Hand-over after the visit to the hire firm

They rent lathes and machining centres to subcontractors and want an overhead gantry loader to go with them. It picks parts from a store beside the machine and carries them to the chuck. Hirers run it for two shifts with nobody near, in chips and coolant mist, and treat it roughly. A unit changes site several times a year, and the hire firm's fitters have only hand tools there.

What they need:
- 20 kg at the tool face, gripper included
- working travel of at least 2.7 m along and 450 mm up and down, at 1.5 m/s and 1.0 m/s
- parts put back within 0.2 mm
- tool face able to come down to 1.5 m above the floor
- at least 2.8 m of clear floor between the feet, for the machine
- no longer than 4.5 m, and no higher than 3.4 m at any point of its travel
- under 600 kg without the controller, for their forklift
- 230 V, 1.5 kW of motors, air at 6 bar
- their stock of grippers fits ISO 9409-1-63-4-M6 and needs two 6 mm air lines and a five-pin M12 socket

If power fails, the load must stay up. If air fails, the gripper must keep its part. Should the load fall all the same, the loader must catch it. The floor takes anchors, and the cell has its own fence. The controller is a separate cabinet and not our job.

We expect 120 a year. They will pay about 25,000 euros each without the controller, so special parts must earn their place.

It will be built by a plate-working and machining shop. Its longest mill takes 1.2 m, and it has no foundry.

The designer's answer:

**1. What the loads are**

I estimate 45 kg for the carriage with both drives, 30 kg for the ram and 20 kg of payload: 95 kg moving along X, 50 kg on Z. Four cases govern:
- Hard braking on X, at the drive's peak force.
- The loaded ram held without power: 50 x 9.81 = 490 N.
- The loaded ram falling its whole 600 mm of travel, plus 25 mm of absorber stroke: 50 x 9.81 x 0.625 m = 307 J.
- A hit on the X buffers: up to 18 kN, for which the anchors must still be worked out.

**2. A beam that nobody here can mill**

The travel needs a 4 m beam, and the shop mills 1.2 m. A steel tube of 200 x 120 x 8 weighs about 150 kg bare and still needs machined seats over its full length. I choose a 6063 extrusion, 210 x 120 mm. The extruder mills the rail seats and the upper shoulder, and its slots take every bracket without drilling. Taken as a plain box with 5 mm walls (I about 19 million mm4), it sags 932 x 3,580³ / (48 x 70,000 x 19 million) = 0.7 mm under the carriage at mid-span. The sag repeats for one load, so it can be taught out, but 20 kg more or less change it by 0.14 mm.

**3. Legs behind, ram in front**

The ram runs 198 mm before the beam's centre. The columns stand 75 mm behind that centre, so the ram passes in front of them. Each is a 200 mm square tube with a 6 mm wall. Half the X braking force, 540 N, bends one by 0.24 mm as a free cantilever; a 120 mm tube of the same wall would give over 1 mm. Because the load hangs forward, each base reaches 420 mm before its column's centre and 160 mm behind it, with a sloping box foot in front.

**4. One bar that guides and drives**

Ball rails plus separate racks would need two sets of long, accurate parts. Instead, each axis runs V rollers on two 36 x 24 mm steel bars with 90-degree edges, and one bar of each pair has module 2 teeth on its inner edge. A toothed belt would be cheaper, but one damaged spot scraps its whole length. The X bars are in four lengths a side, none over 1,131 mm, so the shop can make them and a fitter can change one. Upper and lower joints are staggered, so no two rollers cross a joint together.

All eight rollers are alike: 60 mm, in 100Cr6, on sealed double-row bearings. Half of the studs are 1 mm eccentric and take up the play. When the ram accelerates upward, the upper right X roller carries 2,160 x 0.78 + 441/2 = 1.9 kN radially. As the ram hangs 126 mm before the rollers' mid-plane, that roller also takes about 2,160 x 0.78 x 126 / 204 = 1.0 kN axially; 204 mm is the height between the points where the V flanks' forces meet. The sloping flank of the roller below pulls down with at least as much, which brings the upper one to about 2.9 kN radially. Braking X at the same moment adds to both.

**5. The same motor twice, two ratios**

The price favours common parts: two 750 W servo motors (2.4 N m, 3,000 rpm rated, 5,000 at most), size 90 planetary gearboxes and 30-tooth pinions of 30 mm pitch radius.

- X, 5:1: 2.4 x 5 x 0.9 / 0.03 = 360 N rated, 1,080 N peak. 1.5 m/s needs 2,390 rpm; at 10:1 it would need 4,775, almost the motor's limit.
- Z, 10:1: 720 N rated, 2,160 N peak. Lifting the load steadily takes 490 x 0.03 / (10 x 0.9) = 1.6 N m. At 5:1 it would take 3.3 N m, more than the motor's rating. A counterbalance is therefore unnecessary.
- The gearboxes are rated 100 N m; the Z peak is 65 N m.
- Rack and pinion overlap by 20 mm, so the peak puts about 2,160 / (20 x 2 x 0.36) = 150 MPa in the root of a pinion tooth, the weaker of the two.

Each gearbox sits on a sliding mount. Two jack screws push it into mesh, and four screws clamp it.

**6. Stopping, holding, catching**

On X, 1,080 N stops 105 kg (rotor included) from 1.5 m/s in 109 mm; 10 ms of delay adds 15 mm. Each limit switch therefore trips 125 mm before its buffers. That leaves 1 mm on an estimated mass; if it weighs more, the switch flags must move inward. Two polyurethane buffers at each end take 90 J each in 30 mm of stroke, 180 J a pair. Full speed brings 118 J, and a drive still pushing at its peak adds 32 J, which makes 150 J. A pair rated 140 J would not cover that, and a carriage that breaks through could drop off the beam's end. The other 30 J are there because the moving mass is an estimate.

The buffers may push back with 9 kN each at most, so up to 18 kN act on a buffer block, 24 mm before its joint with the end plate. Its four M8 screws then take 4.5 kN each in shear, of about 12 kN, and the inner two 6.8 kN in tension, of 23 kN. The end plate tips about its rear edge, 168 mm behind the buffers, and pulls its two front M10 screws with 18 x 168 / 199 = 15 kN each. Their low heads bear about 30 kN, and their 16.5 mm of thread in the beam about 25 kN. Block and plate bend at no more than 40 MPa, a sixth of what 6061 bears.

The Z brake of 4.5 N m holds 4.5 x 10 / 0.03 = 1,500 N, three times the load. If it fails, a steel block on the ram meets a hydraulic absorber rated 350 J for an emergency. Its 25 mm stroke means at least 307 / 0.025 = 12.3 kN. I allow 15 kN, so two dowels locate the absorbers' steel holder on the carriage plate. Two steel catches reach over the upper rail with 1.5 mm of room, in case a roller breaks. For service, an M12 screw locks the ram through the carriage plate at one of six heights.

**7. Chips, oil and lines**

A gas-driven 60 ml cartridge feeds six outlets: two felt gears in the racks and four felts on the V edges. Covers with wipers shield the X rollers. Seven lines run through the X chain behind the beam; two air hoses and a signal cable go through the Z chain and down inside the ram. A check valve keeps the gripper's pressure, and a pressure switch stops the axes below 4.5 bar.

**Making 120 a year**

- Columns: sawn tube and laser-cut S235, with fillet welds and paint. Sheet brackets and roller covers: laser-cut and bent.
- Carriage plate: 20 mm 6061, with all eight stud bores cut in one set-up, because they set how the axes run.
- Racks and rails: C45 flat bar, milled, hardened and ground.
- Ram: extrusion, with both rail seats and shoulders milled in one set-up.
- Rollers, studs and pinions: turned. Drive mounts, end plates, and jack, stop and buffer blocks: milled.

**Assembly and moving site**

1. Lay the upper racks against the beam's shoulder, gauge the lower rails parallel to them, and screw on the saddles.
2. Anchor and level the columns. Lift on the beam and fit its eight M16 bolts.
3. Run the carriage on from one end, close the eccentrics, and fit end plates and buffers.
4. Lower the ram into its rollers, then fit its lower stop and tool plate.
5. Fit the drives and set the mesh; add felt gears, guards, switches, chains and lines.
6. Test brake and stop circuit.

For a move, the socket bracket and air regulator are unscrewed from the right column and stay with their lines; the same eight bolts then free the beam. Felt gears slide out with the carriage in place. To change an X roller, the carriage must be run off the beam's end.

**Check against the brief**

- Payload 20 kg: to be tested. Motor torque and brake suffice, but the life of the roller and gearbox bearings is unproven and must be calculated.
- Travel of 2.7 m and 450 mm: met, 3,040 mm and 505 mm between the switch margins.
- Speed: met on X. On Z, 1.0 m/s needs 3,180 rpm, slightly over rated speed, at 1.6 N m; to be tested hot.
- 0.2 mm: not met once the hall warms by 2 K. Mesh backlash of 0.08 mm and 5 arcmin in the gearbox (0.04 mm) give 0.12 mm of lost motion; 2.7 m of beam also grow 0.06 mm a kelvin. A reference switch near the chuck must be added to correct this growth, and the remaining error tested.
- Tool face down to 1.5 m: met, 1,365 mm.
- Clear floor of 2.8 m: met, 3,130 mm between base plates.
- Length under 4.5 m, height under 3.4 m: met. The beam with its end plates is 4,076 mm long; at the left buffer the X chain's bend reaches past it and makes about 4,170 mm. The height is 3,030 mm with the ram at its upper buffer.
- Mass under 600 kg: met by estimate, 470 to 520 kg; to be weighed.
- Supply: met, two 750 W motors at 230 V, and air at 6 bar.
- Tool face: met, with both air unions and the socket outside the flange.
- Power or air failure: to be tested. The brake and the check valve are there for it.
- Catching a fall: to be tested. The absorber has 350 J for 307 J, but the whole path from ram cap to beam must stand the blow. At 15 kN the upper right X roller takes 15 x 0.78 x (1 + 126/204) = 19 kN; cap, bearing and stud must be worked out for this, and strengthened if too weak.
- Two shifts in chips and mist, and site moves with hand tools: to be tested. Hand tools can't lift the beam or carriage; the hire firm must say whether a forklift is on site.
- The shop's 1.2 m mill: met, as the longest piece milled here is 1,131 mm.
- Price: not costed. Common motors, rollers and gearbox size, and bars that guide and drive, serve it.

Weak spots still open:
- After a caught fall, the absorber and ram cap are renewed and the rollers checked, if the hire firm agrees.
- At the right end of travel, gripper and part must stay within 173 mm behind the ram's axis, or they meet the column. Their sizes must be asked for; 340 mm of travel can be given up there.
- Rails and Z rollers run open, so the loader depends on its fence, whose gate must stop the drives.

design.py (build123d, millimetres) builds the pieces and their assembly, and ends with product, the parts list, where each made piece names the folder of its shop programs. Its other words: bodies: what moves as one, the first standing still; joins: how the copies of a body hold; joints: a tree, each at 0 in the pose drawn; stops: copies that meet at the end of a range; loops: pins that close a linkage; couples: gears, screws, belts and cables; cables: drawn only; order: each copy with the way it comes from, and how far; show: about six seconds of the product at work; stands: false if it is held, hung or bolted down; mounted: what a wall, door or bench holds; carries: the load of its use; yearly: how many are made in a year; spec: the ratings, loads, sizes and flows of such a product; drives: what moves each axis; tools: tool points with their payload; tolerances: datums, sizes and fits that matter, by piece. Part 1 of 4:

FILE: design.py
"""Two-axis overhead gantry loader: a slotted beam on two columns, a carriage on V rollers (X) and a ram (Z), both driven by rack and pinion."""

import math
from functools import cache
from typing import NamedTuple

from build123d import *


class Holes(NamedTuple):
    """Like holes in one face. A table of them is {(way the face looks, where it lies): [Holes, ...]}."""
    at: list  # the two coordinates of the piece that lie in the face
    d: float
    kind: str = "drill"  # drill, tap, ream, window, or bore for a register
    depth: float = 0  # 0 goes through
    seat: tuple = ()  # counterbore: diameter, depth
    pitch: float = 0  # of a fine or pipe thread


class Angle(NamedTuple):
    """A sheet bracket with one bend. Its holes are (distance from the heel, across, diameter, tapped)."""
    t: float
    width: float
    foot: float
    leg: float
    foot_holes: list
    leg_holes: list


class Rail(NamedTuple):
    """A length of V guideway, measured in tooth pitches."""
    pitches: int
    screws: int
    first: float
    toothed: bool


class Chain(NamedTuple):
    """An energy chain: from its fixed pin it runs along heading, and turns back toward inward."""
    links: int
    radius: float
    inside: float
    pin: tuple
    heading: tuple
    inward: tuple
    reach: float  # of the moving pin along heading


def grid(xs, ys):
    return [(x, y) for x in xs for y in ys]


def both(half, about=0):
    return (about - half, about + half)


def on_diagonals(circle):
    return grid(both(circle / 2 / math.sqrt(2)), both(circle / 2 / math.sqrt(2)))


UP, DOWN, RIGHT, LEFT, BACK, FRONT = (0, 0, 1), (0, 0, -1), (1, 0, 0), (-1, 0, 0), (0, 1, 0), (0, -1, 0)
AIR_THREAD, OIL_THREAD = 9.728, 13.157  # G1/8 and G1/4 of ISO 228
PITCH = {3: 0.5, 4: 0.7, 5: 0.8, 6: 1, 8: 1.25, 10: 1.5, 12: 1.75, 16: 2, AIR_THREAD: 0.907, OIL_THREAD: 1.337}
CLEAR = {4: 4.5, 5: 5.5, 6: 6.6, 8: 9, 10: 11, 16: 17.5}
CAP_HEAD = {3: (5.5, 2.5), 4: (7, 3), 5: (8.5, 4), 6: (10, 5), 8: (13, 6), 16: (24, 14)}  # ISO 4762: head, key
LEAD_IN = 0.5

X_RANGE, Z_RANGE = (-580, 2720), (-420, 180)  # buffer to buffer
X_BRAKING, Z_BRAKING = (125, 125), (50, 35)  # from each limit switch to its buffer: the loaded axis stops within it from full speed
X_LIMITS, Z_LIMITS = ((ends[0] + braking[0], ends[1] - braking[1]) for ends, braking in ((X_RANGE, X_BRAKING), (Z_RANGE, Z_BRAKING)))
LIMIT_MARGIN = 5  # from the end of the working stroke to a limit switch
X_SPEED, Z_SPEED, TICK = 1500, 1000, 0.06
X_RATIO, Z_RATIO = 5, 10
MOTOR_TORQUE, MOTOR_PEAK, EFFICIENCY = 2.4, 7.2, 0.9  # N m

# Extrusions, with T-slots of size 8
SLOT_MOUTH, SLOT_WIDTH, SLOT_WALL = 8.4, 14.4, 4
NUT_SLOT, BAR_SLOT = (4.5, 12.2), (6, 15.8)  # lip and depth, for slot nuts and for nut bars
SLOT_STEP = 30
SKIN, WEB, CORE_BOSS, CORE_HOLE, CORE_THREAD = 5, 4, 19, 8.5, 24
SHOULDER = 2  # the face between two rails stands proud of their milled seats and lines them up
GAUGE_ROOM = 0.5  # the lower X rails stand clear of it, and are set parallel to the racks within 0.05 by a gauge
BEAM_L, BEAM_H, BEAM_Z = 4000, 210, 2150
BEAM_D, BEAM_TRACK, BEAM_WEB = 120, 25, 60
BEAM_CORES = grid(both(BEAM_TRACK), both(BEAM_WEB))
RAM_L, RAM_W, RAM_X, RAM_FOOT, RAM_END = 1090, 140, -937, 1730, 15
RAM_GROOVE = 56
RAM_D, RAM_FLANGE, RAM_FLANGE_D, RAM_SIDE_SLOT = 100, 146, 18, 20
RAM_CORES = [(-58, -38), (58, -38), (0, 40)]
RAM_DOWELS = grid(both(46), [43])  # locate the tool plate
RAM_LIP, RAM_LIP_X, RAM_LIP_R, RAM_END_GAP = (14, 12), 27, 10, 0.5  # the rails run on behind both end plates
RAM_END_BOSS = 23.5  # of both end plates, round the rear core screw
RAM_INLET, RAM_INLET_D = (-10, 748), 22

# V guideways with a 90 degree edge; one of each pair has module 2 teeth on its inner edge
MODULE, PRESSURE_ANGLE, BACKLASH = 2, 20, 0.04  # backlash of each member
TOOTH = math.pi * MODULE
RAIL_W, RAIL_HOLE, RAIL_STEP = 36, 17, 20
RAIL_T, RAIL_LAND, RAIL_GAP, RAIL_SEAT = 24, 8, 0.2, (14, 9)
X_GAUGE, Z_GAUGE = 77, 45  # from the middle to a rail's inner edge
X_TIP, Z_TIP = X_GAUGE + RAIL_W, Z_GAUGE + RAIL_W
X_RACK, X_RACK_SHORT = Rail(160, 8, 10, True), Rail(156, 8, 10, True)
X_RAIL, X_RAIL_SHORT = Rail(180, 9, 10, False), Rail(96, 5, 6, False)  # no two rollers cross a joint at once
Z_RACK, Z_RAIL = Rail(178, 9, 9, True), Rail(178, 9, 9, False)  # they reach over 40 past the rollers when a buffer touches
BAR_W, BAR_T, BAR_END = 14, 8, 20  # nut bars

# Columns
COLUMN_X, COLUMN_Y, COLUMN_W, COLUMN_R = 1790, 75, 200, 12
COLUMN_WALL = 6
BASE_W, BASE_FRONT, BASE_BACK, BASE_T, BASE_R = 450, -420, 160, 20, 30
ANCHORS, ANCHOR_D, LEVELLERS, GROUT_D = grid(both(185), (-380, 120)), 18, grid(both(185), (-320, 60)), 160
CAP_L, CAP_D, CAP_T, CAP_R = 430, 250, 25, 5
CAP_BOLT_X, CAP_BOLT_Y = 170, 100
VENT_D = 120
RIB_W, RIB_H, RIB_Y, GUSSET_T, GUSSET_TIP = 65, 100, 75, 10, 6
FOOT, FOOT_W, FOOT_T, CHEEK_X = 292, 196, 6, 91
FOOT_SLOPE = round(FOOT * math.sqrt(2)) - 2
HAND_HOLE, HAND_HOLE_AT = (130, 85), 95
SADDLE_T, SADDLE_SCREWS = 25, grid((-120, 0, 120), both(BEAM_TRACK, -COLUMN_Y))
KNEE, KNEE_T, KNEE_W, KNEE_R, KNEE_HOLE, KNEE_X = 65, 14, 35, 12, 45, 195
SLEEVE_D, SLEEVE_L, SLEEVE_EDGE = 35, 62, 4
CAP_Z = BEAM_Z - BEAM_H / 2 - SADDLE_T - CAP_T
COLUMN_L = CAP_Z - BASE_T
END_T, END_H, END_R, END_GRIP = 38, 200, 2, 13.5
END_FRONT = -BEAM_D / 2 - RAIL_T
BUFFER_BLOCK_D, BUFFER_BLOCK_SCREWS = 64, grid(both(85), both(10, END_T / 2))
X_BUFFER, X_BUFFER_STUD, X_BUFFERS = (44, 75), (8, 16), grid([-108], both(70))
Z_BUFFER, Z_BUFFER_ROD = (25, 115), (8, 25)  # body and rod of a shock absorber that catches the loaded ram if it falls
Z_BUFFER_PITCH, Z_BUFFER_BASE, Z_BUFFER_NOSE = 1.5, (22, 8), (19, 8)  # threaded between a plain base and a hexagon nose

# Carriage: u runs to the right from its middle, v up from the beam's axis
CARRIAGE_X, PLATE_W, PLATE_LOW, PLATE_HIGH, PLATE_R = -1070, 550, -248, 292, 4
PLATE_T, PLATE_GAP = 20, 10
PLATE_BACK = -BEAM_D / 2 - RAIL_T - PLATE_GAP
PLATE_FRONT = PLATE_BACK - PLATE_T
RAM_U, RAM_Y, RAM_Z = RAM_X - CARRIAGE_X, PLATE_FRONT - PLATE_GAP - RAIL_T - RAM_D / 2, RAM_FOOT + RAM_END

# V rollers; heights count from the plate that their stud stands on
ROLLER_D, ROLLER_W, ROLLER_MID = 60, 26, PLATE_GAP + RAIL_T / 2
ROLLER_ROOT, ROLLER_OFF, ROLLER_LIP = 44, 23, 28  # groove, axis to the rail's tip, bore of the shoulder
ROLLER_TRACK, ROLLER_EASE = 53, 0.3
BEARING_BORE, BEARING_D, BEARING_W, BEARING_SPLIT = 15, 32, 13, 20.4  # 3002-2RS
BEARING_SEAT, BEARING_JOURNAL = BEARING_D - 0.02, BEARING_BORE - 0.01  # the turning ring is pressed in, the standing one slides on and is clamped
CLIP_GROOVE, CLIP_GROOVE_W, CLIP_T = 33.7, 1.3, 1.2  # DIN 472
COLLAR_D, COLLAR_H, NECK_D, STUD_D, STUD_PLAY, STUD_THREAD, STUD_L = 28, 8, 19, 16, 0.03, 12, 31
RELIEF_D, RELIEF_W = 9.4, 3.15
ECCENTRIC, STUD_KEY, STUD_KEY_DEPTH, STUD_TAP = 1, 5, 6, 13
NUT_SEAT = (44, 8)
ROLLER_CAP, ROLLER_CAP_SINK = (20, 5), 13.44  # countersink for ISO 10642 M6
X_ROLLER_U, X_ROLLER_V = 234, X_TIP + ROLLER_OFF
Z_ROLLER_V, Z_ROLLER_U = (235, -197), Z_TIP + ROLLER_OFF
X_ROLLERS = [(u, v) for v in (X_ROLLER_V, -X_ROLLER_V) for u in both(X_ROLLER_U)]  # the last two of each set are eccentric
Z_ROLLERS = grid(both(Z_ROLLER_U, RAM_U), Z_ROLLER_V)
X_STUDS = [(u + ECCENTRIC * (k > 1), v) for k, (u, v) in enumerate(X_ROLLERS)]
Z_STUDS = [(u, v + ECCENTRIC * (k > 1)) for k, (u, v) in enumerate(Z_ROLLERS)]
COVER_T, COVER_HALF, COVER_OPEN, COVER_H, COVER_HOLE = 2, 34, -21, 37, 33
COVER_SCREWS, WIPER_SCREWS = grid(both(22), [12]), grid(both(7), [-15])
FELT_T, FELT_SPAN, FELT_PRESS, STRIP_H = 4, (-30, -6), 0.5, 12
CLINCH_HOLE = 5.4  # for a self-clinching nut M4
WIPER_BLOCK, WIPER_BLOCK_OFF, WIPER_PORT = (10, 18, 36), 10.5, 11  # its middle and its oil port lie so far beyond the rail's tip
WIPER_FIXINGS = both(4.5, WIPER_BLOCK_OFF)
X_WIPERS, Z_WIPER_V = [(78, 1), (-112, -1)], (178, -233.5)  # u and side of the beam; v of the ram's oiled pair, and of the pair that sheds chips
CATCH_U, CATCH_W, CATCH_SPAN, CATCH_H, CATCH_GAP, CATCH_SCREWS = (-176, 24), 36, (-6, 34), 38, 1.5, grid(both(9), [22])

# Drives; heights count from the plate's face on the motor's side
PINION_TEETH, PINION_FACE, PINION_L, PINION_HUB, PINION_SEAT = 30, 25, 50, 42, (32, 13.5)
PINION_R, PINION_WINDOW, PINION_WASHER = MODULE * PINION_TEETH / 2, 70, (30, 4)
SHAFT_D, SHAFT_L, KEY_W, KEY_L, KEY_SEAT, KEYWAY = 22, 36, 6, 28, 7.5, 13.8  # DIN 6885
GEARBOX_W, GEARBOX_L, GEARBOX_PILOT, GEARBOX_SCREWS = 90, 125, 80, on_diagonals(100)
MOTOR_W, MOTOR_L, MOTOR_PILOT, MOTOR_SHAFT, MOTOR_FLANGE, MOTOR_SCREWS = 80, 135, 70, 19, 10, on_diagonals(90)
BRAKE_L, ENCODER_L, POWER_SOCKET, SOCKET_BASE = 40, 44, 112, 54
PLUG_L, ELBOW_H, ELBOW_L = 80, 72, 55
X_DRIVE = (-114, X_GAUGE + MODULE - PINION_R)
Z_DRIVE = (RAM_U + Z_GAUGE + MODULE - PINION_R, 200)
MOUNT_T, MOUNT_R, MOUNT_SLOT = 12, 4, 13
X_MOUNT, X_MOUNT_SCREWS = (160, 120), grid(both(65), both(45))  # along the way it is pushed, and across
Z_MOUNT, Z_MOUNT_SCREWS = (94, 144), grid(both(32), both(58))
JACK, JACK_GAP, JACK_SCREW, JACK_SCREW_H, JACK_FIXING, JACK_DOWEL = (25, 120, 20), 4, 35, 8.5, 50, 20
STOP, STOP_SCREWS, STOP_SEAT = (56, 24, 28), (-19, 4), 8
DOWEL_L, DOWEL_IN, DOWEL_DEPTH, DOWEL_TIGHT, DOWEL_SLIP = 30, 11, 13, 5.98, 6.03  # ISO 8734 6 m6
STOP_X = RAM_X - SLOT_STEP
RAM_STOPS = (RAM_Z + RAM_L - STOP[0] / 2, RAM_Z + STOP[0] / 2)
Z_BUFFER_TIPS = (RAM_STOPS[0] + Z_RANGE[0] - STOP[0] / 2, RAM_STOPS[1] + Z_RANGE[1] + STOP[0] / 2)
HOLDER_U, HOLDER_THREAD, HOLDER_SEAT = 107, 24, 10
HOLDER_SCREWS, HOLDER_DOWELS = grid(both(12) + both(38), [0]), grid(both(25), [0])
HOLDER_V, HOLDER_FLOOR = sum(Z_BUFFER_TIPS) / 2 - BEAM_Z, HOLDER_THREAD + 3 * Z_BUFFER_PITCH
HOLDER = (Z_BUFFER_TIPS[0] - Z_BUFFER_TIPS[1] - 2 * (Z_BUFFER[1] + Z_BUFFER_ROD[1] - HOLDER_FLOOR), 34, 30)
# Before work on the Z drive, the locking screw goes through the carriage plate from behind into one of the ram's holes
LOCK_V, LOCK_SCREW, LOCK_HOLE, LOCK_HEIGHTS, LOCK_PARKED = -215, (12, 65), (13, 23), range(140, -361, -100), (42, 34)

# Oil
FELT_TEETH, FELT_FACE = 20, (11, 29)
FELT_R = MODULE * FELT_TEETH / 2
X_FELT = (-X_ROLLER_U, X_GAUGE + MODULE - FELT_R)
Z_FELT = (RAM_U + Z_GAUGE + MODULE - FELT_R, 258)
HOLLOW_SCREW, HOLLOW_HEAD, HOLLOW_ROOM = (8, 28), 20, 20  # holds a felt gear's axle from the open side of the plate
SHELF_U, SHELF_V, SHELF, SHELF_R, SHELF_PORT, SHELF_SCREW = -236, 212, (78, 72, 16), 4, 42, 25
LUBRICATOR, DISTRIBUTOR, DISTRIBUTOR_NECK = (52, 62), (76, 36, 20), 14
OIL_OUTLETS = grid((-22, 0, 22), both(9))  # two felt gears and four guideways
OIL_HOLE, OIL_HOLE_D, OIL_ELBOW = (-160, 176), 16, (11, 20)  # height and reach of an elbow's outlet
Z_OIL_HOLES = grid(both(Z_TIP + WIPER_PORT, RAM_U), [Z_WIPER_V[0] + WIPER_BLOCK[0] / 2 + OIL_ELBOW[0]])

# Energy chains
LINK, LINK_H, LINK_WALL, LINK_PIN, LINK_PLAY = 67, 56, 10, 20, 0.2
CHAIN_SEAT, CHAIN_FLOOR, CHAIN_SCREW, CHAIN_END, CHAIN_SCREW_IN = 28.5, 4, 60, 72, 12
X_CHAIN = Chain(33, 105, 75, (-260, 122, 2221), LEFT, UP, 1007)
Z_CHAIN = Chain(13, 75, 50, (-1180, -294, 1957), DOWN, RIGHT, -428)
X_CHAIN_Y, X_CHAIN_TOP, Z_CHAIN_Y = X_CHAIN.pin[1], X_CHAIN.pin[2] + 2 * X_CHAIN.radius, Z_CHAIN.pin[1]
X_CHAIN_HOLE, Z_CHAIN_HOLE = X_CHAIN.inside / 2 - CHAIN_SCREW_IN, Z_CHAIN.inside / 2 - CHAIN_SCREW_IN
DIVIDER = 4  # between power and signals in the X chain
TROUGH_L, TROUGH_W, TROUGH_H, TROUGH_T, TROUGH_X, TROUGH_FIXING = 998, 106, 45, 1.5, (-1500, -500), 300
TROUGH_Z = X_CHAIN.pin[2] - CHAIN_SEAT - TROUGH_T
TROUGH_SCREWS = grid(both(TROUGH_FIXING), both(X_CHAIN_HOLE))

# Switches, air and wiring
FLAG_W, FLAG_H, FLAG_GRIP = 20, 12, 5
X_FLAG, X_FLAG_SCREWS = (210, FLAG_W, FLAG_H), grid(both(80), [0])  # a limit flag keeps its switch tripped through braking and the buffer's stroke
Z_FLAG, Z_FLAG_SCREWS = (90, FLAG_W, FLAG_H), grid(both(25), [0])
HOME_FLAG, Z_HOME = (22, FLAG_W, 32), -303
SWITCH_GAP, SWITCH_L, HOME_SWITCH_L = 2, 50, 32
Z_SWITCH_HEEL, Z_SWITCHES = 114, [(-1, 152), (1, -104), (1, 152)]  # side of the ram and v for bottom end, top end and home
X_SWITCH_U, X_SWITCH_HEEL = -115, 135
X_SWITCHES = [(20, -BEAM_TRACK), (0, BEAM_TRACK), (-20, -BEAM_TRACK)]  # left end and right end, each on its own track; home meets the left flag first
DUCT_U, DUCT, DUCT_R, DUCT_COVER, DUCT_SCREWS = -34, (38, 340, 8), 12, (70, 280), grid(both(27), both(131))  # the screws lie above and below the beam
GRIP_V, GRIP_W, GRIP_T, GRIP_SEAT_R, GRIP_SQUEEZE, HOSE_D, HOSE_STEP = 115, 46, 10, 4, 0.3, 6, 9
GRIP_SEAT = (GRIP_W + 2 * GRIP_SEAT_R, GRIP_T)
HOSE_HOLE, HOSE_HOLE_D = (-118, -210), 30
BOX_AT, BOX, BOX_PORTS, BOX_SCREWS = (-42, 235), (60, 100, 22), grid(both(15), (-33, -11, 11, 33)), grid([0], both(44))
BOX_GLAND, BOX_GLAND_L = (-BOX[0] / 2, 37, BOX[2] / 2), 14
CLIP_WALL, CLIP_TAB, LEAD_CLIP, BUNDLE_CLIP = 1.2, 7, 8, 16  # P-clips for two switch leads, and for the X motor's two cables
SIDE_CLIP, TOP_CLIP_U = (261, 196), (200, -120)
VALVE, VALVE_OUT, VALVE_SCREWS, VALVE_GLAND = (60, 27, 18), 100, grid(both(8), [-9]), (76, 27.5, 9)  # 5/2 valve G1/8
VALVE_PORTS = [(9.5, 1), (-9.5, 1), (0, -1), (16, -1), (-16, -1)]  # A, B, P and both exhausts: along the spool, and side
CHECK_VALVE_L = 30
PRESSURE_SWITCH, PRESSURE_AT, PRESSURE_BORE, PRESSURE_SCREWS = (45, 25, 18), (-15, 151), 6, grid(both(10), [-7])
SOCKET_OFF, SOCKET_Z, SOCKETS = 30, 420, grid((36, 76), (-32, 8, 48))[:5]  # on the back of the right column
REGULATOR_AT, REGULATOR_W, REGULATOR_OFF, REGULATOR_FOOT, REGULATOR_SCREWS = (-55, 660), 40, 30, 4, grid(both(24), [40])  # its bowl drains past the socket bracket
HANGERS, HANGER_Z = (150, 750, 1350), 2040
TOOL_CIRCLE, TOOL_THREAD, TOOL_PIN, TOOL_REGISTER = 63, 6, 6, (40, 7)  # ISO 9409-1-63-4-M6
TOOL_AIR, TOOL_SOCKET = [(54, -8), (46, 22)], (-54, -8)  # outside the tool's flange of 80; they screw in from below and pull out with their lines
UNION_THREAD, UNION = 14, (-26, 8)

# Brackets
TROUGH_BRACKET = Angle(5, 60, 56, 120, [(TROUGH_Z - BEAM_Z, y, CLEAR[6], False) for y in both(15)],
                       [(z, 0, 5, True) for z in both(X_CHAIN_HOLE, X_CHAIN_Y - BEAM_D / 2)])
CABLE_HANGER = Angle(5, 30, 64, 74, [(BEAM_Z - BEAM_WEB - HANGER_Z, 0, CLEAR[6], False)], [(30, 0, 6, False), (62, 0, 6, False)])
BASE_EARTHS, CARRIAGE_EARTH = [(56, -59), (76, 48)], (174, 39)  # the powder is masked round each
SOCKET_BRACKET = Angle(3, 140, 80, 100, [(x, y, CLEAR[6], False) for x, y in grid((25, 65), both(45))],
                       [(*p, 25.5, False) for p in SOCKETS] + [(*p, 6, True) for p in BASE_EARTHS])
X_CHAIN_BRACKET = Angle(5, 100, 62, 264, [(x, y, CLEAR[6], False) for x, y in grid((30, 51), both(35))],
                        [(z, 0, 5, True) for z in both(X_CHAIN_HOLE, X_CHAIN_Y - PLATE_BACK)]
                        + [(VALVE_OUT - x, -y, 3, True) for x, y in VALVE_SCREWS] + [(PRESSURE_AT[1] + y, -PRESSURE_AT[0] - x, 3, True) for x, y in PRESSURE_SCREWS]
                        + [(CARRIAGE_EARTH[0], -CARRIAGE_EARTH[1], 6, True), (*LOCK_PARKED, LOCK_SCREW[0], True)])
Z_CHAIN_BRACKET = Angle(6, 60, 54, 212, [(40, y, CLEAR[6], False) for y in (-20, 2)], [(z, 15, 5, True) for z in both(Z_CHAIN_HOLE, PLATE_FRONT - Z_CHAIN_Y)])
RAM_CHAIN_HEEL = Z_CHAIN.pin[0] + 2 * Z_CHAIN.radius - CHAIN_SEAT - 5
RAM_CHAIN_BRACKET = Angle(5, 60, 142, 80, [(x - RAM_CHAIN_HEEL, y, CLEAR[6], False) for x, y in grid((RAM_X - SLOT_STEP, RAM_X), both(16))],
                          [(z, 0, 5, True) for z in both(Z_CHAIN_HOLE, RAM_Y - RAM_D / 2 - Z_CHAIN_Y)])
X_SWITCH_BRACKET = Angle(5, 70, 50, 137, [(35, y, CLEAR[6], False) for y in both(20)], [(y - PLATE_BACK, x, 12.5, False) for x, y in X_SWITCHES])
Z_SWITCH_BRACKET = Angle(4, 44, 28, 78, [(21, y, CLEAR[4], False) for y in both(14)], [(PLATE_FRONT - RAM_Y - RAM_SIDE_SLOT, 0, 12.5, False)])
GUARD_REACH, GUARD_LAP = 27, 8  # flat guards on the plate's edges: beyond its face, and behind their screws
X_GUARD_W, X_GUARD_TAB, Z_GUARD_W, Z_GUARD_U, GUARD_SCREWS = 146, 72, 54, 147, both(18)
X_CHAIN_HEEL = (X_CHAIN.pin[0] - X_CHAIN.reach + CHAIN_SCREW - CARRIAGE_X, X_CHAIN_TOP - CHAIN_SEAT - BEAM_Z)
Z_CHAIN_HEEL = (Z_CHAIN.pin[0] - CHAIN_SEAT - CARRIAGE_X, Z_CHAIN.pin[2] + CHAIN_SCREW + 15 - BEAM_Z)
X_JACK_V = X_DRIVE[1] - X_MOUNT[0] / 2 - JACK_GAP - JACK[0] / 2
Z_JACK_U = Z_DRIVE[0] - Z_MOUNT[0] / 2 - JACK_GAP - JACK[0] / 2
STOP_DOWELS = [(HOLDER_U, HOLDER_V + x) for x, _ in HOLDER_DOWELS]
X_DOWELS, Z_DOWELS = grid(both(JACK_DOWEL, X_DRIVE[0]), [X_JACK_V]), grid([Z_JACK_U], both(JACK_DOWEL, Z_DRIVE[1]))

# Hole tables
CORE_SEAT = (18, 6.5)  # for DIN 7984 M10
BASE_HOLES = {("+Z", BASE_T): [Holes(ANCHORS, ANCHOR_D), Holes(LEVELLERS, 16, "tap")]}
CAP_HOLES = {("+Z", CAP_T): [Holes(grid(both(CAP_BOLT_X), [-CAP_BOLT_Y]), 18), Holes(grid(both(CAP_BOLT_X), [CAP_BOLT_Y]), 16, "tap")]}
COLUMN_HOLES = {("+Y", COLUMN_W / 2): [Holes([(SOCKET_OFF + y, SOCKET_Z - BASE_T + x) for x, y, *_ in SOCKET_BRACKET.foot_holes]
                                             + [(REGULATOR_AT[0] + x, REGULATOR_AT[1] - BASE_T + y) for x, y in REGULATOR_SCREWS], 6, "tap", 2 * COLUMN_WALL)]}
SADDLE_HOLES = {("-Z", 0): [Holes(SADDLE_SCREWS, CLEAR[8], seat=(15, SADDLE_T - KNEE_T)), Holes(grid(both(CAP_BOLT_X), [-CAP_BOLT_Y]), 16, "tap"),
                            Holes(grid(both(CAP_BOLT_X), [CAP_BOLT_Y]), 18), Holes(grid(both(KNEE_X), [BEAM_D / 2 + KNEE_HOLE - COLUMN_Y]), 8, "tap")]}
KNEE_HOLES = {("-X", 0): [Holes([(KNEE_HOLE, KNEE_W / 2)], CLEAR[8], depth=KNEE_T + 1)], ("-Y", 0): [Holes([(KNEE_HOLE, KNEE_W / 2)], CLEAR[8], depth=KNEE_T + 1)]}
BEAM_HOLES = {face: [Holes(BEAM_CORES, 10, "tap", CORE_THREAD)] for face in (("-Z", 0), ("+Z", BEAM_L))}
RAM_HOLES = {("-Z", 0): [Holes(RAM_CORES, 10, "tap", CORE_THREAD), Holes(RAM_DOWELS, DOWEL_TIGHT, "ream", DOWEL_L - DOWEL_IN + 1)],
             ("+Z", RAM_L): [Holes(RAM_CORES, 10, "tap", CORE_THREAD)], ("-X", -RAM_W / 2): [Holes([RAM_INLET], RAM_INLET_D, depth=SKIN + 1)]}
RAM_LOCK_HOLES = {("+Y", RAM_D / 2 + SHOULDER): [Holes([(0, BEAM_Z + LOCK_V - RAM_Z - z) for z in LOCK_HEIGHTS], LOCK_HOLE[0], depth=LOCK_HOLE[1])]}
END_HOLES = {("+Z", END_T): [Holes(BEAM_CORES, CLEAR[10], seat=(CORE_SEAT[0], END_T - END_GRIP))], ("-X", END_FRONT): [Holes(BUFFER_BLOCK_SCREWS, 8, "tap", 18)]}
BUFFER_BLOCK_HOLES = {("-Z", 0): [Holes(X_BUFFERS, X_BUFFER_STUD[0], "tap", X_BUFFER_STUD[1] + 2)],
                      ("+X", END_FRONT): [Holes(BUFFER_BLOCK_SCREWS, CLEAR[8], depth=BUFFER_BLOCK_D + 1)]}
RAM_CAP_HOLES = {("+Z", RAM_END): [Holes(RAM_CORES, CLEAR[10], seat=CORE_SEAT)]}
TOOL_HOLES = {("+Z", RAM_END): [Holes(RAM_CORES, CLEAR[10], seat=CORE_SEAT), Holes(RAM_DOWELS, DOWEL_SLIP, "ream"), Holes([(0, 0)], TOOL_REGISTER[0], "bore", TOOL_REGISTER[1]),
                                Holes(on_diagonals(TOOL_CIRCLE), TOOL_THREAD, "tap"), Holes([(TOOL_CIRCLE / 2, 0)], TOOL_PIN, "ream"),
                                Holes(TOOL_AIR, UNION_THREAD, "tap", pitch=1), Holes([TOOL_SOCKET], 16, "tap", pitch=1.5)]}
JACK_HOLES = {("+Z", JACK[2]): [Holes(grid([0], both(JACK_FIXING)), CLEAR[6], seat=(11, 7)), Holes(grid([0], both(JACK_DOWEL)), DOWEL_TIGHT, "ream")],
              ("-X", -JACK[0] / 2): [Holes(grid(both(JACK_SCREW), [JACK_SCREW_H]), 8, "tap")]}
STOP_HOLES = {("+Z", STOP[2]): [Holes(grid(STOP_SCREWS, [0]), CLEAR[6], seat=(11, STOP_SEAT))]}
HOLDER_HOLES = {("+Z", HOLDER[2]): [Holes(HOLDER_SCREWS, CLEAR[6], seat=(11, HOLDER_SEAT))], ("-Z", 0): [Holes(HOLDER_DOWELS, DOWEL_SLIP, "ream", DOWEL_L - DOWEL_IN)]}
HOLDER_END_HOLES = {face: [Holes([(0, HOLDER[2] / 2)], Z_BUFFER[0], "tap", HOLDER_THREAD, pitch=Z_BUFFER_PITCH)] for face in zip(("-X", "+X"), both(HOLDER[0] / 2))}
CATCH_HOLES = {("+Z", CATCH_H): [Holes(CATCH_SCREWS, CLEAR[6], seat=(11, CATCH_H - PLATE_T))]}
WIPER_BLOCK_HOLES = {("+X", WIPER_BLOCK[0] / 2): [Holes([(ROLLER_OFF + y, ROLLER_MID + x) for x, y in WIPER_SCREWS], 4, "tap"), Holes([(WIPER_PORT, ROLLER_MID)], 6, "tap")],
                     ("-Z", 0): [Holes(grid([0], WIPER_FIXINGS), 4, "tap", 6.5)]}
SHELF_HOLES = {("+Z", SHELF[2]): [Holes([(0, -SHELF_PORT)], OIL_THREAD, "tap", pitch=PITCH[OIL_THREAD])], ("+Y", 0): [Holes(grid(both(SHELF_SCREW), [SHELF[2] / 2]), 6, "tap", 12)]}
MOUNT_HOLES = {("-Z", 0): [Holes([(0, 0)], GEARBOX_PILOT, "bore"), Holes(GEARBOX_SCREWS, CLEAR[6], seat=(11, 6.5))]}
Z_MOUNT_HOLES = {("-Z", 0): MOUNT_HOLES["-Z", 0] + [Holes([(Z_FELT[0] - Z_DRIVE[0], Z_DRIVE[1] - Z_FELT[1])], HOLLOW_ROOM)]}
PLATE_HOLES = {
    ("+Z", PLATE_T): [
        Holes([X_DRIVE, Z_DRIVE], PINION_WINDOW, "window"),
        Holes([HOSE_HOLE], HOSE_HOLE_D, "window"),
        Holes(X_STUDS, NUT_SEAT[0], "window", NUT_SEAT[1]),
        Holes(X_STUDS + Z_STUDS, STUD_D, "bore"),
        Holes([X_FELT, Z_FELT] + Z_OIL_HOLES, HOLLOW_SCREW[0] + 0.2),
        Holes([OIL_HOLE], OIL_HOLE_D),
        Holes([(u, side * (X_TIP + y)) for u, side in X_WIPERS for y in WIPER_FIXINGS] + [p for y in WIPER_FIXINGS for p in grid(both(Z_TIP + y, RAM_U), Z_WIPER_V)], CLEAR[4]),
        Holes([(RAM_U, LOCK_V)], LOCK_SCREW[0], "tap"),
        Holes(grid(both(SHELF_SCREW, SHELF_U), [SHELF_V + SHELF[2] / 2]), CLEAR[6]),
        Holes(X_DOWELS + STOP_DOWELS, DOWEL_SLIP, "ream", DOWEL_DEPTH),
        Holes([(X_DRIVE[0] + y, X_DRIVE[1] + x) for x, y in X_MOUNT_SCREWS] + [(Z_DRIVE[0] + x, Z_DRIVE[1] + y) for x, y in Z_MOUNT_SCREWS], 8, "tap"),
        Holes(grid(both(JACK_FIXING, X_DRIVE[0]), [X_JACK_V]) + grid([Z_JACK_U], both(JACK_FIXING, Z_DRIVE[1]))
              + [(HOLDER_U, HOLDER_V + x) for x, _ in HOLDER_SCREWS]
              + [(Z_CHAIN_HEEL[0] - x, Z_CHAIN_HEEL[1] - y) for x, y, *_ in Z_CHAIN_BRACKET.foot_holes], 6, "tap"),
        Holes([(RAM_U + side * (Z_SWITCH_HEEL + x), v + y) for side, v in Z_SWITCHES for x, y, *_ in Z_SWITCH_BRACKET.foot_holes] + [SIDE_CLIP], 4, "tap", 9.5)],
    ("-Z", 0): [
        Holes(Z_STUDS, NUT_SEAT[0], "window", NUT_SEAT[1]),
        Holes(Z_DOWELS, DOWEL_SLIP, "ream", DOWEL_DEPTH),
        Holes([(u + x, X_TIP + y) for u in CATCH_U for x, y in CATCH_SCREWS]
              + [(X_CHAIN_HEEL[0] + y, X_CHAIN_HEEL[1] - x) for x, y, *_ in X_CHAIN_BRACKET.foot_holes]
              + [(X_SWITCH_U + y, X_SWITCH_HEEL + x) for x, y, *_ in X_SWITCH_BRACKET.foot_holes], 6, "tap", 12.5),
        Holes([(u + x, v + math.copysign(y, v)) for u, v in X_ROLLERS for x, y in COVER_SCREWS]
              + [(DUCT_U + x, y) for x, y in DUCT_SCREWS] + [(BOX_AT[0] + x, BOX_AT[1] + y) for x, y in BOX_SCREWS], 4, "tap", 9.5)]}
PLATE_EDGE_HOLES = {face: [Holes(grid(places, [PLATE_T / 2]), 4, "tap", 9.5)] for face, places in (
    (("+Y", PLATE_HIGH), [*TOP_CLIP_U, *(Z_GUARD_U + u for u in GUARD_SCREWS)]), (("-X", -PLATE_W / 2), GUARD_SCREWS), (("+X", PLATE_W / 2), GUARD_SCREWS))}

STANDING, HANGING = (Align.CENTER, Align.CENTER, Align.MIN), (Align.CENTER, Align.CENTER, Align.MAX)


# ---------------------------------------------------------------- Features

def mouth(face, point):
    """The plane at the mouth of a hole, looking out of its face."""
    (sign, axis), level = face
    k = "XYZ".index(axis)
    return Plane((*point[:k], level, *point[k:]), z_dir=tuple(int(sign + "1") * (i == k) for i in range(3)))


def cut_holes(table):
    for face, sets in table.items():
        for holes in sets:
            pitch = holes.pitch or PITCH.get(holes.d)
            with Locations(*[mouth(face, point).location for point in holes.at]):
                Cylinder(holes.d / 2, holes.depth or 50, align=HANGING, mode=Mode.SUBTRACT)
                if holes.kind == "tap" and holes.depth:
                    Cylinder(round(holes.d - pitch, 1) / 2, holes.depth + 3 * pitch, align=HANGING, mode=Mode.SUBTRACT)
                if holes.seat:
                    Cylinder(holes.seat[0] / 2, holes.seat[1], align=HANGING, mode=Mode.SUBTRACT)


def rod(d, low, high, mode=Mode.ADD):
    with Locations((0, 0, low)):
        Cylinder(d / 2, high - low, align=STANDING, mode=mode)


def turned(*outline):
    """A solid of revolution about z from (diameter, height) corners."""
    with BuildPart() as solid:
        with BuildSketch(Plane.XZ):
            Polygon(*[(d / 2, z) for d, z in outline], align=None)
        revolve(axis=Axis.Z)
    return solid.part


def hexagon(flats, low, high):
    with BuildPart() as prism:
        with BuildSketch(Plane.XY.offset(low)):
            RegularPolygon(flats / 2, 6, major_radius=False)
        extrude(amount=high - low)
    return prism.part


def slab(length, width, low, high, radius=0, centre=(0, 0)):
    with BuildPart() as solid:
        with BuildSketch(Plane.XY.offset(low)), Locations(centre):
            RectangleRounded(length, width, radius) if radius else Rectangle(length, width)
        extrude(amount=high - low)
    return solid.part


def flange(t, width, height):
    """A wall bent up from a sheet on z = 0, at an inner radius of one thickness, with its outer face on x = 0."""
    with BuildPart() as wall:
        with BuildSketch(Plane.XZ):
            with Locations((2 * t, 2 * t)):
                Circle(2 * t)
                Circle(t, mode=Mode.SUBTRACT)
            Rectangle(2 * t, 2 * t, align=Align.MIN, mode=Mode.INTERSECT)
            with Locations((0, 2 * t)):
                Rectangle(t, height - 2 * t, align=Align.MIN)
        extrude(amount=width / 2, both=True)
    return wall.part


def gear_outline(teeth, backlash):
    """Involute spur teeth, one of them on +x."""
    pitch, angle = MODULE * teeth / 2, math.radians(PRESSURE_ANGLE)
    base, root, tip = pitch * math.cos(angle), pitch - 1.25 * MODULE, pitch + MODULE

    def flank(r, side, k):
        roll = math.acos(min(base / r, 1))
        turn = 2 * math.pi * k / teeth + side * ((TOOTH / 2 - backlash) / (2 * pitch) + math.tan(angle) - angle - math.tan(roll) + roll)
        return (r * math.cos(turn), r * math.sin(turn))

    with BuildSketch() as outline:
        with BuildLine():
            for k in range(teeth):
                for side in (-1, 1):
                    Line(flank(root, side, k), flank(base, side, k))
                    Spline(*[flank(base + (tip - base) * (i / 4) ** 1.5, side, k) for i in range(5)])
                RadiusArc(flank(tip, -1, k), flank(tip, 1, k), -tip)
                RadiusArc(flank(root, 1, k), flank(root, -1, k + 1), -root)
        make_face()
    return outline.sketch


def vee_notch(gap):
    """Corners (across, toward the tip) of the room that a rail's edge takes, with its tip on 0."""
    half = RAIL_LAND / 2 + gap * math.tan(math.pi / 8)
    return [(-half - 12, gap - 12), (half + 12, gap - 12), (half, gap), (-half, gap)]


def extrusion_section(outside, width, height, slots, cores, webs=(), pads=()):
    """Hollows an outline. A slot is (x, y, angle of the way it opens, (lip, depth)); a pad fills the gap between two slots."""
    with BuildSketch() as cells:
        Rectangle(width - 2 * SKIN, height - 2 * SKIN)
        for x, y, angle, (lip, depth) in slots:
            with Locations(Location((x, y), angle)):
                Rectangle(2 * (depth + SLOT_WALL), SLOT_WIDTH + 2 * SLOT_WALL, mode=Mode.SUBTRACT)
        for pad in pads:
            with Locations(pad):
                Rectangle(SLOT_WIDTH, 2 * (NUT_SLOT[1] + SLOT_WALL), mode=Mode.SUBTRACT)
        for y in webs:
            with Locations((0, y)):
                Rectangle(width, WEB, mode=Mode.SUBTRACT)
        with Locations(*cores):
            Circle(CORE_BOSS / 2, mode=Mode.SUBTRACT)
    with BuildSketch() as rooms:
        add([face for face in cells.faces() if face.area > CORE_BOSS ** 2])
        fillet([corner for corner in rooms.vertices() if all(abs(corner.Y - y) > 0.01 for _, y in cores)], 1.5)
    with BuildSketch() as section:
        add(outside)
        add(rooms.sketch, mode=Mode.SUBTRACT)
        for x, y, angle, (lip, depth) in slots:
            with Locations(Location((x, y), angle)):
                Rectangle(2 * lip + 2, SLOT_MOUTH, mode=Mode.SUBTRACT)
                with Locations((-(lip + depth) / 2, 0)):
                    Rectangle(depth - lip, SLOT_WIDTH, mode=Mode.SUBTRACT)
        with Locations(*cores):
            Circle(CORE_HOLE / 2, mode=Mode.SUBTRACT)
    return section.sketch


# ---------------------------------------------------------------- Columns and beam

def make_base_plate():
    with BuildPart() as plate:
        add(slab(BASE_W, BASE_BACK - BASE_FRONT, 0, BASE_T, BASE_R, (0, (BASE_BACK + BASE_FRONT) / 2)))
        Hole(GROUT_D / 2)
        cut_holes(BASE_HOLES)
    return plate.part


def make_column():
    with BuildPart() as tube:
        with BuildSketch():
            RectangleRounded(COLUMN_W, COLUMN_W, COLUMN_R)
            offset(amount=-COLUMN_WALL, mode=Mode.SUBTRACT)
        extrude(amount=COLUMN_L)
        cut_holes(COLUMN_HOLES)
    return tube.part


def make_cap_plate():
    with BuildPart() as plate:
        add(slab(CAP_L, CAP_D, 0, CAP_T, CAP_R))
        Hole(VENT_D / 2)
        cut_holes(CAP_HOLES)
    return plate.part


def gusset(width, height):
    """A triangle with blunt tips, and a corner cut away to clear the weld behind it."""
    toe, top = width * (1 - GUSSET_TIP / height), height * (1 - GUSSET_TIP / width)
    with BuildPart() as plate:
        with BuildSketch():
            Polygon((GUSSET_T, 0), (toe, 0), (toe, GUSSET_TIP), (GUSSET_TIP, top), (0, top), (0, GUSSET_T), align=None)
        extrude(amount=GUSSET_T)
    return plate.part


def make_cap_rib():
    return gusset(RIB_W, RIB_H)


def make_foot_cheek():
    return gusset(FOOT, FOOT)


def make_foot_plate():
    with BuildPart() as plate:
        with BuildSketch():
            Rectangle(FOOT_W, FOOT_SLOPE)
            with Locations((0, HAND_HOLE_AT - FOOT_SLOPE / 2)):
                SlotOverall(*HAND_HOLE, mode=Mode.SUBTRACT)
        extrude(amount=FOOT_T)
    return plate.part


def make_saddle():
    with BuildPart() as plate:
        add(slab(CAP_L, CAP_D, 0, SADDLE_T, CAP_R))
        cut_holes(SADDLE_HOLES)
    return plate.part


def knee_section():
    with BuildSketch() as side:
        Polygon((0, 0), (KNEE, 0), (KNEE, KNEE_T), (KNEE_T, KNEE_T), (KNEE_T, KNEE), (0, KNEE), align=None)
        fillet(side.vertices().sort_by_distance((KNEE_T, KNEE_T))[0], KNEE_R)
    return side.sketch


def make_beam_bracket():
    with BuildPart() as knee:
        extrude(knee_section(), amount=KNEE_W, dir=UP)
        cut_holes(KNEE_HOLES)
    return knee.part


def make_clamp_sleeve():
    """Gives the front cap bolts the length to keep their tension."""
    with BuildPart() as sleeve:
        rod(SLEEVE_D, 0, SLEEVE_L)
        chamfer(sleeve.edges().sort_by(Axis.Z)[-1], SLEEVE_EDGE)
        Hole(CLEAR[16] / 2)
    return sleeve.part


def beam_section():
    """x runs to the back, y up."""
    with BuildSketch() as outside:
        RectangleRounded(BEAM_D, BEAM_H, 2)
        with Locations((-BEAM_D / 2, GAUGE_ROOM / 2)):
            Rectangle(2 * SHOULDER, 2 * X_GAUGE - GAUGE_ROOM)
    slots = [(-BEAM_D / 2 - SHOULDER, k * SLOT_STEP, 180, NUT_SLOT) for k in range(-2, 3)]
    slots += [(-BEAM_D / 2, y, 180, BAR_SLOT) for y in both(X_GAUGE + RAIL_HOLE)]
    slots += [(BEAM_D / 2, y, 0, NUT_SLOT) for y in (-BEAM_WEB, 0, BEAM_WEB)]
    slots += [(x, side * BEAM_H / 2, side * 90, NUT_SLOT) for x, side in grid(both(BEAM_TRACK), both(1))]
    return extrusion_section(outside.sketch, BEAM_D, BEAM_H, slots, BEAM_CORES, both(BEAM_WEB))


def make_beam():
    with BuildPart() as beam:
        extrude(beam_section(), amount=BEAM_L, dir=UP)
        cut_holes(BEAM_HOLES)
    return beam.part


def make_end_plate():
    with BuildPart() as plate:
        add(slab(BEAM_D / 2 - END_FRONT, END_H, 0, END_T, END_R, ((BEAM_D / 2 + END_FRONT) / 2, 0)))
        cut_holes(END_HOLES)
    return plate.part


def make_buffer_block():
    """Stands on the front edge of an end plate, in the carriage's way."""
    with BuildPart() as block:
        add(slab(BUFFER_BLOCK_D, END_H, 0, END_T, END_R, (END_FRONT - BUFFER_BLOCK_D / 2, 0)))
        cut_holes(BUFFER_BLOCK_HOLES)
    return block.part


# ---------------------------------------------------------------- Guideways

def rail_screws(rail):
    return [((rail.first + k * RAIL_STEP) * TOOTH, RAIL_HOLE) for k in range(rail.screws)]


def rail_holes(rail):
    return {("+Z", RAIL_T): [Holes(rail_screws(rail), CLEAR[8], seat=RAIL_SEAT)]}


def guideway(rail):
    """Along x, seated on z = 0, with its inner edge on y = 0. A rack ends in half a gap, so that lengths butt in pitch."""
    slope, lean = (RAIL_T - RAIL_LAND) / 2, math.tan(math.radians(PRESSURE_ANGLE))
    with BuildPart() as bar:
        with BuildSketch(Plane.YZ.offset(RAIL_GAP / 2)):
            Polygon((0, 0), (RAIL_W - slope, 0), (RAIL_W, slope), (RAIL_W, RAIL_T - slope), (RAIL_W - slope, RAIL_T), (0, RAIL_T), align=None)
        extrude(amount=rail.pitches * TOOTH - RAIL_GAP)
        cut_holes(rail_holes(rail))
        if rail.toothed:
            wide, narrow = (TOOTH / 4 + BACKLASH / 2 + depth * MODULE * lean for depth in (1, -1.25))
            with BuildSketch(), Locations(*[(k * TOOTH, 0) for k in range(rail.pitches + 1)]):
                Polygon((-wide, 0), (wide, 0), (narrow, 2.25 * MODULE), (-narrow, 2.25 * MODULE), align=None)
            extrude(amount=RAIL_T, mode=Mode.SUBTRACT)
    return bar.part


def make_x_rack():
    return guideway(X_RACK)


def make_x_rack_short():
    return guideway(X_RACK_SHORT)


def make_x_rail():
    return guideway(X_RAIL)


def make_x_rail_short():
    return guideway(X_RAIL_SHORT)


def make_z_rack():
    return guideway(Z_RACK)


def make_z_rail():
    return guideway(Z_RAIL)


def bar_holes(rail):
    return {("+Z", 0): [Holes([(k * RAIL_STEP * TOOTH, 0) for k in range(rail.screws)], 8, "tap")]}


def nut_bar(rail):
    with BuildPart() as bar:
        with Locations((-BAR_END, 0, 0)):
            Box(round((rail.screws - 1) * RAIL_STEP * TOOTH) + 2 * BAR_END, BAR_W, BAR_T, align=(Align.MIN, Align.CENTER, Align.MAX))
        cut_holes(bar_holes(rail))
    return bar.part


def make_x_nut_bar():
    return nut_bar(X_RACK)


def make_z_nut_bar():
    return nut_bar(Z_RAIL)


# ---------------------------------------------------------------- Carriage

def make_carriage_plate():
    """x and y are u and v; its back lies on z = 0."""
    with BuildPart() as plate:
        add(slab(PLATE_W, PLATE_HIGH - PLATE_LOW, 0, PLATE_T, PLATE_R, (0, (PLATE_HIGH + PLATE_LOW) / 2)))
        add(slab(*DUCT[:2], 0, DUCT[2], DUCT_R, (DUCT_U, 0)), mode=Mode.SUBTRACT)
        for v in both(GRIP_V):
            add(slab(*GRIP_SEAT, 0, DUCT[2], GRIP_SEAT_R, (DUCT_U, v)), mode=Mode.SUBTRACT)
        cut_holes(PLATE_HOLES)
        cut_holes(PLATE_EDGE_HOLES)
    return plate.part


def roller_groove():
    """(diameter, height) corners of the V, from the roller's middle. Its flanks are eased on both sides of the track, so that they scrub little."""
    flank = [(d, RAIL_LAND / 2 + d / 2 - ROLLER_OFF + ease) for d, ease in ((ROLLER_ROOT, ROLLER_EASE), *grid(both(1, ROLLER_TRACK), [0]), (ROLLER_D, ROLLER_EASE))]
    return [(d, -z) for d, z in flank[::-1]] + flank


def make_v_roller():
    half, seat = ROLLER_W / 2, BEARING_W / 2
    with BuildPart() as roller:
        add(turned((ROLLER_LIP, -half), (ROLLER_D, -half), *roller_groove(), (ROLLER_D, half),
                   (BEARING_D + 2 * LEAD_IN, half), (BEARING_SEAT, half - LEAD_IN), (BEARING_SEAT, -seat), (ROLLER_LIP, -seat)))
        rod(CLIP_GROOVE, seat, seat + CLIP_GROOVE_W, Mode.SUBTRACT)
    return roller.part


def stud_head():
    """(diameter, height) corners of the bearing's end of a stud, down to the plate."""
    seat, top = ROLLER_MID - BEARING_W / 2, ROLLER_MID + BEARING_W / 2 - 0.5
    return [(BEARING_BORE - 2 * LEAD_IN, top), (BEARING_JOURNAL, top - LEAD_IN), (BEARING_JOURNAL, seat), (NECK_D, seat), (NECK_D, COLLAR_H), (COLLAR_D, COLLAR_H), (COLLAR_D, 0)]


def stud_shank():
    """(diameter, height) corners of the nut's end of a stud, up to the plate."""
    d, end = STUD_D - STUD_PLAY, NUT_SEAT[1] + 1 - PLATE_T
    return [(STUD_THREAD - 2, -STUD_L), (STUD_THREAD, 1 - STUD_L), (STUD_THREAD, end), (d - 2 * LEAD_IN, end), (d, end + LEAD_IN), (d, 0)]


def roller_stud(throw):
    top, shoulder = stud_head()[0][1], stud_shank()[2][1]
    with BuildPart() as stud:
        with Locations((throw, 0, 0)):
            add(turned((0, -STUD_L), *stud_shank(), (0, 0)))
            add(turned(*grid([RELIEF_D], (shoulder, shoulder - RELIEF_W)), *grid([STUD_D], (shoulder - RELIEF_W, shoulder))), mode=Mode.SUBTRACT)
            add(hexagon(STUD_KEY + 0.1, -STUD_L, STUD_KEY_DEPTH - STUD_L), mode=Mode.SUBTRACT)
            rod(STUD_KEY, -STUD_L, STUD_KEY_DEPTH + 2 - STUD_L, Mode.SUBTRACT)
        add(turned((0, top), *stud_head(), (0, 0)))
        cut_holes({("+Z", top): [Holes([(0, 0)], 6, "tap", STUD_TAP)]})
    return stud.part


def make_roller_stud():
    return roller_stud(0)


def make_eccentric_stud():
    return roller_stud(ECCENTRIC)


def make_roller_cap():
    with BuildPart() as cap:
        rod(ROLLER_CAP[0], 0, ROLLER_CAP[1])
        chamfer(cap.edges().sort_by(Axis.Z)[-1], LEAD_IN)
        with Locations((0, 0, ROLLER_CAP[1])):
            CounterSinkHole(CLEAR[6] / 2, ROLLER_CAP_SINK / 2, counter_sink_angle=90)
    return cap.part

def make_roller_cover():
    """An open box round an X roller; the rail passes on its -y side."""
    flat, wall = COVER_HALF - 2 * COVER_T, COVER_HALF - 3 * COVER_T
    with BuildPart() as cover:
        with BuildSketch(), Locations((0, COVER_OPEN)):
            Rectangle(2 * flat, wall - COVER_OPEN, align=(Align.CENTER, Align.MIN))
            Rectangle(2 * wall, flat - COVER_OPEN, align=(Align.CENTER, Align.MIN))
        extrude(amount=COVER_T)
        with Locations(*[Location((side * COVER_HALF, (wall + COVER_OPEN) / 2), 90 + 90 * side) for side in both(1)]):
            add(flange(COVER_T, wall - COVER_OPEN, COVER_H))
        with Locations(Location((0, COVER_HALF), -90)):
            add(flange(COVER_T, 2 * wall, COVER_H))
        cut_holes({("+Z", COVER_T): [Holes([(0, 0)], COVER_HOLE), Holes(COVER_SCREWS, CLEAR[4])]})
        cut_holes({("+X", COVER_HALF): [Holes([(y, ROLLER_MID + x) for x, y in WIPER_SCREWS], CLINCH_HOLE, depth=2 * COVER_HALF)]})
    return cover.part


def make_wiper_felt():
    with BuildPart() as felt:
        with BuildSketch():
            with Locations((0, sum(FELT_SPAN) / 2)):
                Rectangle(ROLLER_W + 2, FELT_SPAN[1] - FELT_SPAN[0])
            with Locations((0, -ROLLER_OFF)):
                Polygon(*vee_notch(-FELT_PRESS), align=None, mode=Mode.SUBTRACT)
            with Locations(*WIPER_SCREWS):
                Circle(CLEAR[4] / 2, mode=Mode.SUBTRACT)
        extrude(amount=FELT_T)
    return felt.part


def make_wiper_strip():
    with BuildPart() as strip:
        add(slab(ROLLER_W + 2, STRIP_H, 0, COVER_T, 2, (0, WIPER_SCREWS[0][1])))
        with Locations(*WIPER_SCREWS):
            Hole(CLEAR[4] / 2)
    return strip.part


def make_wiper_block():
    """Holds a felt on a rail that runs along x with its tip on y = 0; oil comes through it into the felt."""
    with BuildPart() as block:
        with Locations((0, WIPER_BLOCK_OFF)):
            Box(*WIPER_BLOCK, align=STANDING)
        cut_holes(WIPER_BLOCK_HOLES)
    return block.part


def make_rail_catch():
    """Reaches over the upper rail, whose tip lies on y = 0."""
    with BuildPart() as catch:
        add(slab(CATCH_W, CATCH_SPAN[1] - CATCH_SPAN[0], 0, CATCH_H, centre=(0, sum(CATCH_SPAN) / 2)))
        with BuildSketch(Plane.YZ):
            Polygon(*[(y, ROLLER_MID - x) for x, y in vee_notch(CATCH_GAP)], align=None)
        extrude(amount=CATCH_W, both=True, mode=Mode.SUBTRACT)
        cut_holes(CATCH_HOLES)
    return catch.part


def drive_mount(size, screws, holes):
    """Carries a gearbox, and slides along +x into mesh."""
    with BuildPart() as mount:
        with BuildSketch():
            RectangleRounded(*size, MOUNT_R)
            with Locations(*screws):
                SlotOverall(MOUNT_SLOT, CLEAR[8], mode=Mode.SUBTRACT)
        extrude(amount=MOUNT_T)
        cut_holes(holes)
        with Locations((0, 0, MOUNT_T)):
            CounterSinkHole(GEARBOX_PILOT / 2, GEARBOX_PILOT / 2 + LEAD_IN, counter_sink_angle=90)
    return mount.part


def make_x_drive_mount():
    return drive_mount(X_MOUNT, X_MOUNT_SCREWS, MOUNT_HOLES)


def make_z_drive_mount():
    return drive_mount(Z_MOUNT, Z_MOUNT_SCREWS, Z_MOUNT_HOLES)


def drilled_block(size, holes):
    with BuildPart() as block:
        Box(*size, align=STANDING)
        cut_holes(holes)
    return block.part


def make_jack_block():
    return drilled_block(JACK, JACK_HOLES)


def make_stop_block():
    return drilled_block(STOP, STOP_HOLES)


def make_z_buffer_holder():
    """A shock absorber is screwed into each end, until its base bears on the flat floor of the hole."""
    return drilled_block(HOLDER, HOLDER_HOLES | HOLDER_END_HOLES)


def flag_holes(size, screws=((0, 0),)):
    return {("+Z", size[2]): [Holes(screws, CLEAR[6], seat=(11, size[2] - FLAG_GRIP))]}


def make_x_limit_flag():
    return drilled_block(X_FLAG, flag_holes(X_FLAG, X_FLAG_SCREWS))


def make_z_limit_flag():
    return drilled_block(Z_FLAG, flag_holes(Z_FLAG, Z_FLAG_SCREWS))


def make_z_home_flag():
    return drilled_block(HOME_FLAG, flag_holes(HOME_FLAG))


def make_pinion():
    """Its hub bears on the gearbox shaft's shoulder at z = 0."""
    with BuildPart() as pinion:
        extrude(Plane.XY.offset(PINION_L - PINION_FACE) * gear_outline(PINION_TEETH, BACKLASH), amount=PINION_FACE, dir=UP)
        rod(PINION_HUB, 0, PINION_L)
        with Locations(Plane(origin=(0, 0, 0), z_dir=DOWN)):
            CounterSinkHole(SHAFT_D / 2, SHAFT_D / 2 + LEAD_IN, counter_sink_angle=90)
        rod(PINION_SEAT[0], PINION_L - PINION_SEAT[1], PINION_L, Mode.SUBTRACT)
        Box(KEYWAY, KEY_W, PINION_L, align=(Align.MIN, Align.CENTER, Align.MIN), mode=Mode.SUBTRACT)
    return pinion.part


def make_pinion_retainer():
    with BuildPart() as disc:
        rod(PINION_WASHER[0], 0, PINION_WASHER[1])
        chamfer(disc.edges().sort_by(Axis.Z)[-1], LEAD_IN)
        Hole(CLEAR[8] / 2)
    return disc.part


def make_lubricator_shelf():
    with BuildPart() as shelf:
        add(slab(*SHELF[:2], 0, SHELF[2], SHELF_R, (0, -SHELF[1] / 2)))
        cut_holes(SHELF_HOLES)
    return shelf.part


def make_duct_cover():
    with BuildPart() as cover:
        add(slab(*DUCT_COVER, 0, COVER_T, 4))
        with Locations(*DUCT_SCREWS):
            Hole(CLEAR[4] / 2)
    return cover.part


def finger_guard(width, tab):
    """Screwed to an edge of the carriage plate, it reaches along +y between two rails. The felt gear behind it comes out this way."""
    tip = PLATE_T / 2 + GUARD_REACH
    with BuildPart() as guard:
        with BuildSketch() as outline:
            with Locations((0, tip)):
                Rectangle(tab, tip + GUARD_LAP, align=(Align.CENTER, Align.MAX))
                Rectangle(width, GUARD_REACH - PLATE_GAP, align=(Align.CENTER, Align.MAX))
            fillet(outline.vertices(), 2)
            with Locations(*grid(GUARD_SCREWS, [0])):
                Circle(CLEAR[4] / 2, mode=Mode.SUBTRACT)
        extrude(amount=COVER_T)
    return guard.part


def make_x_finger_guard():
    return finger_guard(X_GUARD_W, X_GUARD_TAB)


def make_z_finger_guard():
    return finger_guard(Z_GUARD_W, Z_GUARD_W)


def make_cord_grip():
    """A rubber comb that the duct cover squeezes onto the hoses; y runs into the duct."""
    with BuildPart() as grip:
        with BuildSketch():
            with Locations((0, -GRIP_SQUEEZE)):
                Rectangle(GRIP_W, DUCT[2] + GRIP_SQUEEZE, align=(Align.CENTER, Align.MIN))
            with GridLocations(HOSE_STEP, 0, 4, 1):
                SlotOverall(2 * HOSE_D, HOSE_D, rotation=90, mode=Mode.SUBTRACT)
        extrude(amount=GRIP_T)
    return grip.part


# ---------------------------------------------------------------- Ram

def ram_section(stock=0):
    """x runs to the right, y to the back. As extruded, the rails' seats and shoulders carry stock."""
    with BuildSketch() as outside:
        RectangleRounded(RAM_W, RAM_D, 3)
        with Locations((0, (RAM_D - RAM_FLANGE_D) / 2)):
            RectangleRounded(RAM_FLANGE, RAM_FLANGE_D, 2)
        with Locations((0, RAM_D / 2 + stock)):
            Rectangle(RAM_FLANGE, RAM_FLANGE_D / 2, align=(Align.CENTER, Align.MAX))
        with Locations((0, RAM_D / 2)):
            Rectangle(2 * (Z_GAUGE + stock), 2 * SHOULDER)
        with Locations(*grid(both(RAM_GROOVE), [-RAM_D / 2])):
            Rectangle(3, 2, mode=Mode.SUBTRACT)
    slots = [(k * SLOT_STEP, -RAM_D / 2, -90, NUT_SLOT) for k in (-1, 0, 1)]
    slots += [(x, RAM_D / 2 + SHOULDER, 90, NUT_SLOT) for x in both(SLOT_STEP)]
    slots += [(x, RAM_D / 2, 90, BAR_SLOT) for x in both(Z_GAUGE + RAIL_HOLE)]
    slots += [(side * RAM_W / 2, RAM_SIDE_SLOT, 90 - 90 * side, NUT_SLOT) for side in both(1)]
    return extrusion_section(outside.sketch, RAM_W, RAM_D, slots, RAM_CORES, pads=[(x, RAM_D / 2 + SHOULDER) for x, _ in RAM_DOWELS])


def make_ram():
    with BuildPart() as ram:
        extrude(ram_section(), amount=RAM_L, dir=UP)
        cut_holes(RAM_HOLES)
        cut_holes(RAM_LOCK_HOLES)
    return ram.part
